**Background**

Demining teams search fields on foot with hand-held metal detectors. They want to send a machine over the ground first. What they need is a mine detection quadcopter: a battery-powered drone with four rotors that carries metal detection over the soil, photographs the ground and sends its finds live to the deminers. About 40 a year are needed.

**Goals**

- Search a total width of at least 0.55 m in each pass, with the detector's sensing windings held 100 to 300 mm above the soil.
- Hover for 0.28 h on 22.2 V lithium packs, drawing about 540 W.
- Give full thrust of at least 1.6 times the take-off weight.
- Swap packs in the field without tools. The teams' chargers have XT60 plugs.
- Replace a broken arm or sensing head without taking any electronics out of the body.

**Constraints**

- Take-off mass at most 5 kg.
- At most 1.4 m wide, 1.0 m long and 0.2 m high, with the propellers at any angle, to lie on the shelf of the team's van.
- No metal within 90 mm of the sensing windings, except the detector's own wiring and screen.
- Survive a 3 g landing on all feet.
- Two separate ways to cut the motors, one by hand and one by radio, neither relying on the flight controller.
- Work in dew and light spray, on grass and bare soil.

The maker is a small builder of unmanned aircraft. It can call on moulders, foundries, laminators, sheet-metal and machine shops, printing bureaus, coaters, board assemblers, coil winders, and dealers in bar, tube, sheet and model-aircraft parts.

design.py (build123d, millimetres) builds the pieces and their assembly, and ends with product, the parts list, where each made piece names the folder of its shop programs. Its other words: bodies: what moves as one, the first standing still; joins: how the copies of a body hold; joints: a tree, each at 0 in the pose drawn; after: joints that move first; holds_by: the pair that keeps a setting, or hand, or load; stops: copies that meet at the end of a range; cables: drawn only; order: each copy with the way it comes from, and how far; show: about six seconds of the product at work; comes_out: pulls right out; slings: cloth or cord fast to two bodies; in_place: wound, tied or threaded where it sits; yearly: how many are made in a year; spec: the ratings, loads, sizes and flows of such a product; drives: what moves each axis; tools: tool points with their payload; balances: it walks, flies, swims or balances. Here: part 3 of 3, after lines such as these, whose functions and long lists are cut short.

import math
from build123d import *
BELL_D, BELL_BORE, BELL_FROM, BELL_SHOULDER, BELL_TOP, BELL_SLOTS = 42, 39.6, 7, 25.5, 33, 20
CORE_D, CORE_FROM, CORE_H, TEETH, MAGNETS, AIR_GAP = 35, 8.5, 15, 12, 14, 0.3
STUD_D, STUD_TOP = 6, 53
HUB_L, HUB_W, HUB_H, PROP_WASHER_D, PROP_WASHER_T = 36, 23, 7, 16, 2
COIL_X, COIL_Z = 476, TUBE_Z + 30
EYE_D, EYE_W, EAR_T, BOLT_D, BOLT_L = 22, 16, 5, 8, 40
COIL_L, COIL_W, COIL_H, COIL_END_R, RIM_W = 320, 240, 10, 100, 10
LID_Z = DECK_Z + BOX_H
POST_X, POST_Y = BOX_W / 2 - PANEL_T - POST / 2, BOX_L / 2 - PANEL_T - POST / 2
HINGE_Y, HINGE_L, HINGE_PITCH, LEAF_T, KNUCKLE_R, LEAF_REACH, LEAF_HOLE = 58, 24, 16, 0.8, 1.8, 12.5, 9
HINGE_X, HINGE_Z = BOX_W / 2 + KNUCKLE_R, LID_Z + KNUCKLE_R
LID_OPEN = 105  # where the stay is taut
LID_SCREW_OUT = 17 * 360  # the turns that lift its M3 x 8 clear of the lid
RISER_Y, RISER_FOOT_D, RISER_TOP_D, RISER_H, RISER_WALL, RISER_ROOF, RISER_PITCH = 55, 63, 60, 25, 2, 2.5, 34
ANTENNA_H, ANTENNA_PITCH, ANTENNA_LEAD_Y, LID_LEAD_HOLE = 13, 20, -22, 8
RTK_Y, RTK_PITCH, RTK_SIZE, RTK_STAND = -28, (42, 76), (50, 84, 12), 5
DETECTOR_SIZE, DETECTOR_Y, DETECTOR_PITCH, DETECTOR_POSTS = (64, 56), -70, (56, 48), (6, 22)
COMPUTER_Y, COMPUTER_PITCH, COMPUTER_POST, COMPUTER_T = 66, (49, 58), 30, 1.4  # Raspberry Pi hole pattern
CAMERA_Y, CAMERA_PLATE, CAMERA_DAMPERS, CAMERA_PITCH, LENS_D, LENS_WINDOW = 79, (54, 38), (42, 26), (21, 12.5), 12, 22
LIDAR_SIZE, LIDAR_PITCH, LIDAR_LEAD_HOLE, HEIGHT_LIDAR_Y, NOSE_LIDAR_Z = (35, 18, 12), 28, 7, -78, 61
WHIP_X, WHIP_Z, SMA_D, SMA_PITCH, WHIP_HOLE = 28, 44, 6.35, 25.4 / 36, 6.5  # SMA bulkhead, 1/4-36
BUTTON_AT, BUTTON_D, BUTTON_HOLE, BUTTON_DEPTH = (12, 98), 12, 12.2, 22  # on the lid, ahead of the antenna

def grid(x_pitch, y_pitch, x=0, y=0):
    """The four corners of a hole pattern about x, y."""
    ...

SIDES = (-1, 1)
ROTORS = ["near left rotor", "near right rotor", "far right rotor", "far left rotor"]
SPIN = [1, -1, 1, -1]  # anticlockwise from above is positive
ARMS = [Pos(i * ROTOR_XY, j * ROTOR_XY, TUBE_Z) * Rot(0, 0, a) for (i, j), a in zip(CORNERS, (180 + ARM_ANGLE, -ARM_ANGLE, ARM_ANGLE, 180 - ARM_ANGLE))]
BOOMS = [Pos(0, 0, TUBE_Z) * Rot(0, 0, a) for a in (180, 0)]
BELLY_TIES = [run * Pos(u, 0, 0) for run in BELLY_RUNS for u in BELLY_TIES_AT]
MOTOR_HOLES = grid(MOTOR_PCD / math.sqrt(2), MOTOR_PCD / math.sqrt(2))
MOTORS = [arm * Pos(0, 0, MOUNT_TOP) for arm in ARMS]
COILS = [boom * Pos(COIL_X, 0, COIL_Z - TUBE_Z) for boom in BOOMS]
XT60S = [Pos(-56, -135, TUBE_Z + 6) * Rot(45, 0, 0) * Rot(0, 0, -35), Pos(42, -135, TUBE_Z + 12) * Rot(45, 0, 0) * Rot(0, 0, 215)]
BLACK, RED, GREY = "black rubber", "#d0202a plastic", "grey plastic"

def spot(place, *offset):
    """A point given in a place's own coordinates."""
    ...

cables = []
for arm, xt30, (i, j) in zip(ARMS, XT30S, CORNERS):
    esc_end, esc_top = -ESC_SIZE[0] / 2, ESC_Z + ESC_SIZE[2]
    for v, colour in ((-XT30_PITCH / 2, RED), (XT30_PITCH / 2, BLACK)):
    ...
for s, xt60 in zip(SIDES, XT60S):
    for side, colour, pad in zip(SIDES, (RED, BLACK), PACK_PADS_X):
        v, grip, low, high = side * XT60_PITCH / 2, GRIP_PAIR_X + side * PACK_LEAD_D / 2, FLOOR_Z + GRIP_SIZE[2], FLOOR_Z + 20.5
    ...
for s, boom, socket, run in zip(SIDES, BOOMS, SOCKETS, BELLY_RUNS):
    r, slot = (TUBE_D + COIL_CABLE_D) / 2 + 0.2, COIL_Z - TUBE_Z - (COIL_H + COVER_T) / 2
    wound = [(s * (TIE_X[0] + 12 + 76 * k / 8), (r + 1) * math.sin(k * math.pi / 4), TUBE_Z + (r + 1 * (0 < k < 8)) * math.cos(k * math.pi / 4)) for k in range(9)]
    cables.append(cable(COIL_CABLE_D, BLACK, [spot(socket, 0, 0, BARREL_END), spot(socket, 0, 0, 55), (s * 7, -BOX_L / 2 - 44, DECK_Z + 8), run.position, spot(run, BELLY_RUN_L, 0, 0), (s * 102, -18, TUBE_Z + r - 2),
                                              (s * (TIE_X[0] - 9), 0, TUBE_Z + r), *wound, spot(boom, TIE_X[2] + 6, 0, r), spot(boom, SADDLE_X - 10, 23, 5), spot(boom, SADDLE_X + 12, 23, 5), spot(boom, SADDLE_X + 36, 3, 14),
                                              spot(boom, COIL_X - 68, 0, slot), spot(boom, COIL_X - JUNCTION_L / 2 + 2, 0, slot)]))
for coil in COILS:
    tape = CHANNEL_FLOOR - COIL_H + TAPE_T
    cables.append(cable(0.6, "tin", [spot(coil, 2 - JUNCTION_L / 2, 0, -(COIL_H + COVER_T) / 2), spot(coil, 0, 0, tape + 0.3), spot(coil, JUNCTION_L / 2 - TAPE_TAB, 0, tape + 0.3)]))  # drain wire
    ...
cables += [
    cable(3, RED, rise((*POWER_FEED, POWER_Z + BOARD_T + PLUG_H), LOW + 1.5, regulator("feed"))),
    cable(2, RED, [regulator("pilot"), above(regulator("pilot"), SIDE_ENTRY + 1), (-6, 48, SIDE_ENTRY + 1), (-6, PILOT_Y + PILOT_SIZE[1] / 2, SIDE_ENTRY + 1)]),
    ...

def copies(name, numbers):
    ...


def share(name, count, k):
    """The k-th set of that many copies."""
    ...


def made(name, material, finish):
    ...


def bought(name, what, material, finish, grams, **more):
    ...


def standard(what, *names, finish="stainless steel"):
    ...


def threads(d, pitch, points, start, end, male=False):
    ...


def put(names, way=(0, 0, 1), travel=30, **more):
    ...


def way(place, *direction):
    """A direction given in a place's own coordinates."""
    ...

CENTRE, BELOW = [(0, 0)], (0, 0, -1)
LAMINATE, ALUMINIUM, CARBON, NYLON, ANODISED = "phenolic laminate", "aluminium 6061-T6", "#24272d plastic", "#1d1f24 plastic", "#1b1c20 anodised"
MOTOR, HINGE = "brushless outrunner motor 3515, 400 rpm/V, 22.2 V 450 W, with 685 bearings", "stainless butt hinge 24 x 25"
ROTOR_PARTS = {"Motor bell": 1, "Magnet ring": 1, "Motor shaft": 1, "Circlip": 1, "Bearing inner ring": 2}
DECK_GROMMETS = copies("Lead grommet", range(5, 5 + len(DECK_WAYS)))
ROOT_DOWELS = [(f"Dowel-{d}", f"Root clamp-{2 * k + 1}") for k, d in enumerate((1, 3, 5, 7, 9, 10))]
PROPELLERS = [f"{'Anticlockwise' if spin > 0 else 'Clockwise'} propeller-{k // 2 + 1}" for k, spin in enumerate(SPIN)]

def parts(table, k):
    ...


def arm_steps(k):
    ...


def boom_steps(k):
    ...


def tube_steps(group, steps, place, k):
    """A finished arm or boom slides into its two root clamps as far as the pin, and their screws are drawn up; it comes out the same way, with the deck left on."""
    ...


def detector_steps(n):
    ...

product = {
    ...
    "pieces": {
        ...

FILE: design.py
        **made("Boom liner", ALUMINIUM, "aluminium"),
        **{n: v for name in ("Lower clamp", "Root clamp", "Motor mount", "Corner post", "Latch block") for n, v in made(name, ALUMINIUM, ANODISED).items()},
        **{n: v for name in ("Controller tub", "Boom end", "Coil housing", "Riser", "Status carrier", "Pack tray", "Lead grip") for n, v in made(name, "PA12", NYLON).items()},
        **made("End cap", "PETG", "#e0561a plastic"),
        **made("Coil cover", "ASA", "#2c3440 plastic"),
        **made("Hub plate", "ASA", "#f4f0ee plastic"),
        **made("Friction washer", "rubber EPDM", BLACK),
        **dict.fromkeys(("Pack pad", "Loop pad"), made("Pack pad", "fabric", "black fabric")["Pack pad"]),
        **made("Side pad", "foam", "black foam"),
        **made("Shield can", "nickel silver", "nickel silver"),
        **{n: v for name in ("Power board", "Regulator board", "Detector board") for n, v in made(name, "FR4", "green plastic").items()},
        **made("Status board", "FR4", "black plastic"),
        **bought("Motor base", MOTOR, "aluminium", ANODISED, 19, threads=threads(3, 0.5, MOTOR_HOLES, 0, 5)),
        **bought("Stator core", MOTOR, "steel", "steel", 44),
        **bought("Stator winding", MOTOR, "copper", "copper", 34),
        **bought("Bearing outer ring", MOTOR, "steel", "steel", 1.4),
        **bought("Bearing inner ring", MOTOR, "steel", "steel", 0.6),
        **bought("Motor shaft", MOTOR, "stainless steel", "stainless steel", 10, threads=threads(STUD_D, 1, CENTRE, BELL_TOP + HUB_H - 1, STUD_TOP, male=True)),
        **bought("Circlip", MOTOR, "spring steel", "blackened steel", 0.2),
        **bought("Motor bell", MOTOR, "aluminium", ANODISED, 26),
        **bought("Magnet ring", MOTOR, "neodymium", "nickel", 22),
        **bought("Anticlockwise propeller", "propeller 16 x 5.5 inch, anticlockwise, carbon-filled nylon", "PA6-GF30", "#4c5a72 plastic", 36),
        **bought("Clockwise propeller", "propeller 16 x 5.5 inch, clockwise, carbon-filled nylon", "PA6-GF30", "#4c5a72 plastic", 36),
        **bought("Speed controller", "brushless speed controller 22.2 V 40 A with current limit, set to 20 A, varnished and sleeved", "FR4", "black plastic", 14),
        **bought("Transmit winding", "enamelled copper wire 0.5 mm, 22 turns", "copper", "copper", 32),
        **bought("Receive winding", "enamelled copper wire 0.3 mm, 30 turns", "copper", "copper", 17),
        **bought("Screen tape", "copper tape 10 wide with conductive adhesive", "copper", "copper", 0.2, flexible=True),
        **bought("Potting", "epoxy potting resin, microballoon filled", "epoxy resin", "black plastic", 40),
        **bought("Lead grommet", "oval grommet for a 7 x 13 slot in 3 mm plate", "rubber", BLACK, 0.2),
        **bought("Lid grommet", "grommet for an 8 mm hole in 1.5 mm sheet", "rubber", BLACK, 0.15),
        **bought("Coil boot", "strain relief boot for 4.5 mm cable", "rubber", BLACK, 0.7),
        **bought("Coil bolt", "nylon hexagon bolt M8 x 40", "PA6", "black plastic", 3, threads=threads(BOLT_D, 1.25, CENTRE, 0, -BOLT_L, male=True)),
        **bought("Wing nut", "nylon wing nut M8", "PA6", "black plastic", 2, threads=threads(BOLT_D, 1.25, CENTRE, 0, 9)),
        **bought("Coil tie", "cable tie 4 x 200", "PA6", "black plastic", 1, flexible=True),
        **bought("Cable tie", "cable tie 4 x 100", "PA6", "black plastic", 0.5, flexible=True),
        **bought("Belly tie", "cable tie 4 x 100", "PA6", "black plastic", 0.5, flexible=True),
        **bought("Pack", "lithium polymer battery 6S 22.2 V 4.5 Ah with protection and thermistor", "lithium cells", "#30343e plastic", 660),
        **bought("Pack strap", "hook-and-loop webbing strap 20 x 850", "fabric", "black fabric", 14, flexible=True),
        **bought("Lid stay", "webbing retaining strap 8 x 120 with two holes", "fabric", "black fabric", 0.7, flexible=True),
        **bought("Propeller washer", "propeller washer 6.2 x 16 x 2", "aluminium", ANODISED, 0.9),
        **bought("Pack socket", "XT60 connector, female, 60 A", "PA6", "#f2c230 plastic", 3.5),
        **bought("Pack plug", "XT60 connector, male, 60 A", "PA6", "#f2c230 plastic", 3.5),
        **bought("Controller socket", "XT30PW board connector, female, 30 A", "PA6", "#f2c230 plastic", 1.3),
        **bought("Controller plug", "XT30U connector, male, 30 A", "PA6", "#f2c230 plastic", 1),
        **bought("Wall leaf", HINGE, "stainless steel", "stainless steel", 2.8),
        **bought("Lid leaf", HINGE, "stainless steel", "stainless steel", 1.9),
        **bought("Satellite antenna", "multi-band GNSS antenna with compass, 60 mm, 5 V", "ASA", "#2a2e38 plastic", 42, threads=threads(2.5, 0.45, grid(ANTENNA_PITCH, ANTENNA_PITCH), 0, 5)),
        **bought("RTK receiver", "RTK GNSS receiver 5 V 0.7 W, cased", "ABS", "grey plastic", 38, threads=threads(2.5, 0.45, grid(*RTK_PITCH), 0, -6)),
        **bought("Data antenna", "adhesive strip antenna 2.4 GHz", "FR4", "#9aa4c8 plastic", 2),
        **bought("Coil socket", "GX12 panel socket, 5 pins, 200 V", "brass", "nickel", 6, threads=threads(12, 1, CENTRE, 0, -8, male=True) + threads(12, 1, CENTRE, 2, 8, male=True)),
        **bought("Socket nut", "GX12 panel nut M12 x 1", "brass", "nickel", 1.5, threads=threads(12, 1, CENTRE, 0, 2.5)),
        **bought("Coil plug", "GX12 cable plug with boot, 5 pins", "brass", "nickel", 9, threads=threads(12, 1, CENTRE, 3, 8)),
        **bought("Plug boot", "GX12 cable plug with boot, 5 pins", "rubber", BLACK, 1.5),
        **bought("Whip antenna", "stub antenna with SMA bulkhead", "TPE", "black plastic", 6, threads=threads(SMA_D, SMA_PITCH, CENTRE, 0, -9, male=True)),
        **bought("Whip nut", "SMA bulkhead nut 1/4-36", "brass", "brass", 0.4, threads=threads(SMA_D, SMA_PITCH, CENTRE, 0, 2)),
        **bought("Arming button", "latching stop button M12 with mushroom head, normally closed, 30 V 1 A, IP65", "PA6", "red plastic", 7, threads=threads(BUTTON_D, 0.75, CENTRE, 0, -10, male=True)),
        **bought("Button nut", "panel nut M12 x 0.75", "brass", "nickel", 1.2, threads=threads(BUTTON_D, 0.75, CENTRE, 0, 2.5)),
        # With the coils 100 to 300 above the soil, the height lidar reads 65 to 265
        **bought("Lidar", "time-of-flight lidar rangefinder 0.02 to 8 m, 5 V 0.5 W", "ABS", "black plastic", 5, threads=threads(2, 0.4, [(s * LIDAR_PITCH / 2, 0) for s in SIDES], 0, LIDAR_SIZE[2])),
        **bought("Telemetry radio", "telemetry radio 868 MHz, 5 V 0.5 W", "aluminium", "dark grey paint", 20),
        **bought("Control receiver", "radio control receiver 2.4 GHz with a switched output, 5 V 0.3 W", "ABS", "black plastic", 3),
        **bought("Flight controller", "flight controller with gyros and barometer, 5 V 2 W", "ABS", "#3a3a90 plastic", 36),
        **bought("Camera", "camera module 12 MP, 3.3 V 0.8 W", "ABS", "black plastic", 8, threads=threads(2, 0.4, grid(*CAMERA_PITCH), 0, 5)),
        **bought("Computer", "single-board computer 85 x 56, 5 V 7 W", "FR4", "green plastic", 46),
        **bought("Cooler", "adhesive heat sink 28 x 22 x 9", "aluminium", "aluminium", 8),
        **bought("Damper", "silicone damping ball 10 mm", "silicone", "#7fb4d8 rubber", 0.8),
        **bought("Board spacer", "nylon spacer 3.2 x 6 x 4", "PA6", "white plastic", 0.1),
        **bought("Detector spacer", "nylon spacer 3.2 x 6 x 6", "PA6", "white plastic", 0.15),
        **bought("Computer post", "aluminium hexagon standoff M2.5 x 30", "aluminium", "aluminium", 1.4, threads=threads(2.5, 0.45, CENTRE, 0, COMPUTER_POST)),
        **bought("Detector post", "aluminium hexagon standoff M3 x 22", "aluminium", "aluminium", 1.1, threads=threads(3, 0.5, CENTRE, 0, DETECTOR_POSTS[1])),
        **bought("Dowel", "slotted spring pin ISO 8752 3 x 8", "stainless steel", "stainless steel", 0.2),
        # Screws in metal or in plain nuts are set with medium thread-locker (the clamps' at 0.4 N m), which isn't listed as a join
        **standard("ISO7380 M3x8", "Wall screw", "Latch screw", "Lid screw", finish="blackened steel"),
        **standard("ISO7380 M3x8", "Belly screw", "Deck screw", "Tub screw", "Motor screw", "Post screw", "Detector screw", "Stay screw"),
        **standard("ISO7380 M3x14", "Board screw", "Tray screw"),
        **standard("ISO7380 M3x16", "Stack screw", "Grip screw"),
        **standard("ISO7380 M3x20", "Clamp screw"),
        **standard("ISO7380 M3x22", "Pinch screw"),
        **standard("ISO7380 M2.5x6", "Antenna screw", "Receiver screw", "Computer screw"),
        **standard("ISO7380 M2.5x10", "Status screw"),
        **standard("ISO7045 M2x5", "Hinge screw"),
        **standard("ISO4762 M2x6", "Camera screw"),
        **standard("ISO4762 M2x8", "Lidar screw"),
        **standard("TAPPING 2.9x9.5", "Cap screw", "Riser screw", finish="blackened steel"),
        **standard("ISO10511 M3", "Board nut", "Tray nut", "Grip nut", "Stay nut"),
        **standard("ISO7040 M6", "Propeller nut", finish="blackened steel"),
        **standard("ISO4032 M2", "Hinge nut"),
        **standard("ISO4032 M2.5", "Status nut"),
        **standard("FOOT 20x3", "Foot pad", finish=BLACK),
    },
    "bodies": {
        "frame": ["Bottom plate-1"],
        **{name: parts(ROTOR_PARTS, k) + [PROPELLERS[k], f"Propeller washer-{k + 1}", f"Propeller nut-{k + 1}"] for k, name in enumerate(ROTORS)},
        "lid": ["Lid-1", "Riser-1", "Satellite antenna-1", "RTK receiver-1", "Status carrier-1", "Status board-1", "Data antenna-1", "Arming button-1", "Button nut-1",
                *copies("Lid grommet", 2), *copies("Lid leaf", 2), *share("Hinge screw", 4, 1), *share("Hinge nut", 4, 1),
                *copies("Riser screw", 4), *copies("Antenna screw", 4), *copies("Receiver screw", 4), *copies("Status screw", 2), *copies("Status nut", 2)],
        "lid screw": ["Lid screw-1"],
    },
    # "glue" is epoxy in the coils and booms, elsewhere double-sided tape; "tie" is a cable tie or the hook-and-loop strap;
    # "snap" is a rubber lip pulled through its hole; "press" between two XT connectors is the grip of their contact springs
    "joins": [
        *[[dowel, clamp, "press"] for dowel, clamp in ROOT_DOWELS + [(f"Dowel-{2 * n}", f"Lower clamp-{2 * n - 1}") for n in range(1, 5)]],
        *[[f"{a}-{n}", f"{b}-{n}", how] for n in range(1, 5) for a, b, how in (("Speed controller", "Controller tub", "glue"), ("Foot pad", "Controller tub", "glue"), ("Controller plug", "Controller socket", "press"),
                                                                                    ("Lead grommet", "Motor mount", "snap"), ("Arm", "Motor mount", "clamp"))],
        *[[clamp, held, "clamp"] for k, held in enumerate(copies("Arm", 4) + copies("Boom", 2)) for clamp in share("Root clamp", 2, k)],
        *[[grommet, "Top plate-1", "snap"] for grommet in DECK_GROMMETS], *[[grommet, "Lid-1", "snap"] for grommet in copies("Lid grommet", 2)],
        *[[pad, f"{base}-{k + 1}", "glue"] for name, base in (("Pack pad", "Pack tray"), ("Loop pad", "Pack")) for k in (0, 1) for pad in share(name, 2, k)],
        *[[socket, "Power board-1", "solder"] for socket in copies("Controller socket", 4)],
        *[[f"{a}-{n}", f"{b}-{n}", how] for n in (1, 2) for a, b, how in (
            ("Boom", "Boom end", "glue"), ("Boom liner", "Boom", "glue"), ("Screen tape", "Coil housing", "glue"),
            ("Potting", "Coil housing", "glue"), ("Transmit winding", "Potting", "glue"), ("Receive winding", "Potting", "glue"), ("Coil cover", "Coil housing", "glue"),
            ("Hub plate", "Coil cover", "glue"), ("Coil boot", "Coil housing", "glue"), ("Coil tie", "Boom end", "tie"), ("Coil tie", "Coil cover", "tie"), ("Shield can", "Detector board", "solder"),
            ("Pack plug", "Pack socket", "press"))],
        *[[tie, f"Boom-{k + 1}", "tie"] for k in (0, 1) for tie in share("Cable tie", 3, k)],
        *[[tie, "Bottom plate-1", "tie"] for tie in copies("Belly tie", len(BELLY_TIES))],
        *[["Pack strap-1", pack, "tie"] for pack in copies("Pack", 2)],
        *[[damper, plate, "snap"] for k, plates in enumerate((("Top plate-1", "Pilot plate-1"), ("Bottom plate-1", "Camera plate-1"))) for damper in share("Damper", 4, k) for plate in plates],
        ["Side pad-1", "Latch wall-1", "glue"], ["Side pad-2", "Hinge wall-1", "glue"], ["Telemetry radio-1", "Latch wall-1", "glue"], ["Control receiver-1", "Hinge wall-1", "glue"],
        ["Flight controller-1", "Pilot plate-1", "glue"], ["Cooler-1", "Computer-1", "glue"], ["Data antenna-1", "Lid-1", "glue"],
    ],

    "joints": [
        *[{"name": name, "type": "hinge", "on": "frame", "moves": name, "at": list(spot(motor, 0, 0, CORE_FROM + CORE_H / 2)), "axis": [0, 0, 1]} for name, motor in zip(ROTORS, MOTORS)],
        {"name": "lid screw", "type": "screw", "on": "frame", "moves": "lid screw", "at": [-POST_X, 0, LID_Z], "axis": [0, 0, 1], "pitch": 0.5, "range": [0, LID_SCREW_OUT], "comes_out": True},
        {"name": "lid", "type": "hinge", "on": "frame", "moves": "lid", "at": [HINGE_X, HINGE_Y, HINGE_Z], "axis": [0, 1, 0], "range": [0, LID_OPEN], "after": {"lid screw": LID_SCREW_OUT}, "holds_by": "hand"},
    ],
    "stops": [{"joint": "lid", "at": 0, "between": ["Lid-1", "Latch wall-1"]}],
    "slings": [["Lid stay-1", "frame", "lid"]],
    # 400 rpm/V gives 0.024 N m an ampere: 13 A rated, 20 A at the controllers' limit, and up to 7000 rpm at that current.
    "drives": [{"joint": name, "by": [f"Stator core-{k + 1}", f"Magnet ring-{k + 1}"], "rated": 0.3, "peak": 0.45, "speed": 42000, "brake": False} for k, name in enumerate(ROTORS)],
    "tools": [{"on": f"Coil housing-{k + 1}", "at": list(coil.position), "payload_kg": 0} for k, coil in enumerate(COILS)],  # it carries nothing but its own coils
    "balances": True,
    "cables": cables,
    "order": [
        put("Bottom plate-1"),
        *[step for dowel, clamp in ROOT_DOWELS for step in ({"group": clamp.lower(), "steps": [put(clamp), put(dowel, BELOW)]}, put([f"@{clamp.lower()}"]))],
        put(copies("Root clamp", range(2, 13, 2))), put(copies("Belly screw", 12), BELOW), put("Lidar-1"), put(share("Lidar screw", 2, 0), BELOW),
        {"group": "camera", "steps": [put("Camera plate-1"), put("Camera-1"), put(copies("Camera screw", 4), BELOW), put(share("Damper", 4, 1), BELOW)]}, put(["@camera"]),
        put(share("Board spacer", 4, 0)), {"group": "power board", "steps": [put("Power board-1"), put(copies("Controller socket", 4))]}, put(["@power board"]),
        put(share("Board screw", 4, 0)), put(share("Board nut", 4, 0), BELOW),
        put("Lead grip-1"), put("Lead grip-2"), put(copies("Grip screw", 4), BELOW), put(copies("Grip nut", 4)),
        *[step for k in range(4) for step in (*tube_steps(f"arm {k + 1}", arm_steps(k), ARMS[k], k), put(f"Controller plug-{k + 1}", way(ARMS[k], 1, 0, 0), 8))],
        *[step for k in (0, 1) for step in tube_steps(f"boom {k + 1}", boom_steps(k), BOOMS[k], 4 + k)],
        {"group": "deck", "steps": [
            put("Top plate-1"), put(DECK_GROMMETS), put(copies("Corner post", 4)), put(copies("Post screw", 4), BELOW), put(copies("Pack tray", 2)), put(copies("Tray screw", 4)), put(copies("Tray nut", 4), BELOW),
            put(share("Board spacer", 4, 1)), put("Regulator board-1"), put(share("Board screw", 4, 1)), put(share("Board nut", 4, 1), BELOW),
            put(copies("Computer post", 4)), put(share("Computer screw", 4, 0), BELOW), put(share("Damper", 4, 0)), put("Pilot plate-1"), put("Flight controller-1"),
            put(copies("Detector spacer", 4)), *detector_steps(1), put(copies("Detector post", 4)), put(copies("Stack screw", 4), BELOW)]},
        put(["@deck"]), put(copies("Deck screw", 24)),
        *detector_steps(2), put(copies("Detector screw", 4)), put("Computer-1"), put("Cooler-1"), put(share("Computer screw", 4, 1)),
        {"group": "tail wall", "steps": [put("Tail wall-1"), put(copies("Coil socket", 2), (0, -1, 0)), put(copies("Socket nut", 2), (0, 1, 0))]},
        put(["@tail wall"], (0, -1, 0)), put(share("Wall screw", 4, 0), (0, -1, 0)),
        {"group": "latch wall", "steps": [put("Latch wall-1"), put("Latch block-1", (1, 0, 0)), put(copies("Latch screw", 2), (-1, 0, 0)), put("Telemetry radio-1", (1, 0, 0)), put("Side pad-1", (-1, 0, 0))]},
        {"put": ["@latch wall"], "path": [[0, 0, 13], [-40, 0, 0]]}, put(share("Wall screw", 4, 3), (-1, 0, 0)),
        {"group": "hinge wall", "steps": [put("Hinge wall-1"), put("Control receiver-1", (-1, 0, 0)), put("Side pad-2", (1, 0, 0))]},
        {"group": "lid", "steps": [put("Lid-1"), put(copies("Lid grommet", 2)), {"group": "riser", "steps": [put("Riser-1"), put("Satellite antenna-1"), put(copies("Antenna screw", 4), BELOW)]}, put(["@riser"]),
                                   put("Lid stay-1", BELOW), put(copies("Riser screw", 4), BELOW), put("Arming button-1"), put("Button nut-1", BELOW),
                                   put("Status carrier-1"), put("Status board-1"), put(copies("Status screw", 2)), put(copies("Status nut", 2), BELOW),
                                   put("RTK receiver-1", BELOW), put(copies("Receiver screw", 4)), put("Data antenna-1"),
                                   put(copies("Wall leaf", 2) + copies("Lid leaf", 2)), put(share("Hinge screw", 4, 1)), put(share("Hinge nut", 4, 1), BELOW),
                                   put(["@hinge wall"], BELOW), put(share("Hinge screw", 4, 0), (1, 0, 0)), put(share("Hinge nut", 4, 0), (-1, 0, 0), 5)]},
        put(["@lid"], travel=90), put(share("Wall screw", 4, 2), (1, 0, 0)), put("Stay screw-1", (-1, 0, 0)), {"put": ["Stay nut-1"], "path": [[10, 0, 0], [0, 60, 0]]},
        {"group": "nose wall", "steps": [put("Nose wall-1"), put(copies("Whip antenna", 2), (0, 1, 0)), put(copies("Whip nut", 2), (0, -1, 0)),
                                         put("Lidar-2", (0, 1, 0)), put(share("Lidar screw", 2, 1), (0, -1, 0))]},
        put(["@nose wall"], (0, 1, 0)), put(share("Wall screw", 4, 1), (0, 1, 0)), put("Lid screw-1"),
        put(copies("Coil plug", 2) + copies("Plug boot", 2), (0, -1, 0)), {"put": copies("Belly tie", len(BELLY_TIES)) + copies("Cable tie", 6), "in_place": "tied"},
        put(copies("Pack pad", 4)),
        *[step for k, s in enumerate(SIDES) for step in ({"group": f"pack {k + 1}", "steps": [put(f"Pack-{k + 1}"), put(share("Loop pad", 2, k), BELOW)]},
                                                         {"put": [f"@pack {k + 1}"], "path": [[0, 0, 7], [s * 50, 0, 0]]})],
        {"put": ["Pack strap-1"], "in_place": "tied"},
        put(copies("Pack plug", 2)), *[put(f"Pack socket-{k + 1}", way(xt60, -1, 0, 0), 10) for k, xt60 in enumerate(XT60S)],
        put(PROPELLERS), put(copies("Propeller washer", 4)), put(copies("Propeller nut", 4)),
    ],
    "show": [{"light": True, "seconds": 0.6}] + [
        {"move": {name: spin * (turns + yaw * spin) * 360 for name, spin in zip(ROTORS, SPIN)}, "seconds": seconds, "steady": True}
        for turns, yaw, seconds in ((1, 0, 1), (6, 0, 1.6), (11, 1, 1.6), (16, 1, 1.6))],
    "spec": {"grams": 4500,
             "size": [2 * COIL_X + COIL_L, None, LID_Z + RISER_H + ANTENNA_H], "volts": 22.2, "watts": 540, "run_hours": 0.28,  # in hover
             "loads": [{"on": f"Motor mount-{k + 1}", "newtons": 22, "way": [0, 0, 1], "at": list(motor.position)} for k, motor in enumerate(MOTORS)]  # full thrust
             + [{"on": f"Coil housing-{k + 1}", "newtons": 10, "way": [0, 0, -1], "at": list(coil.position)} for k, coil in enumerate(COILS)]},  # a landing at 3 g
}
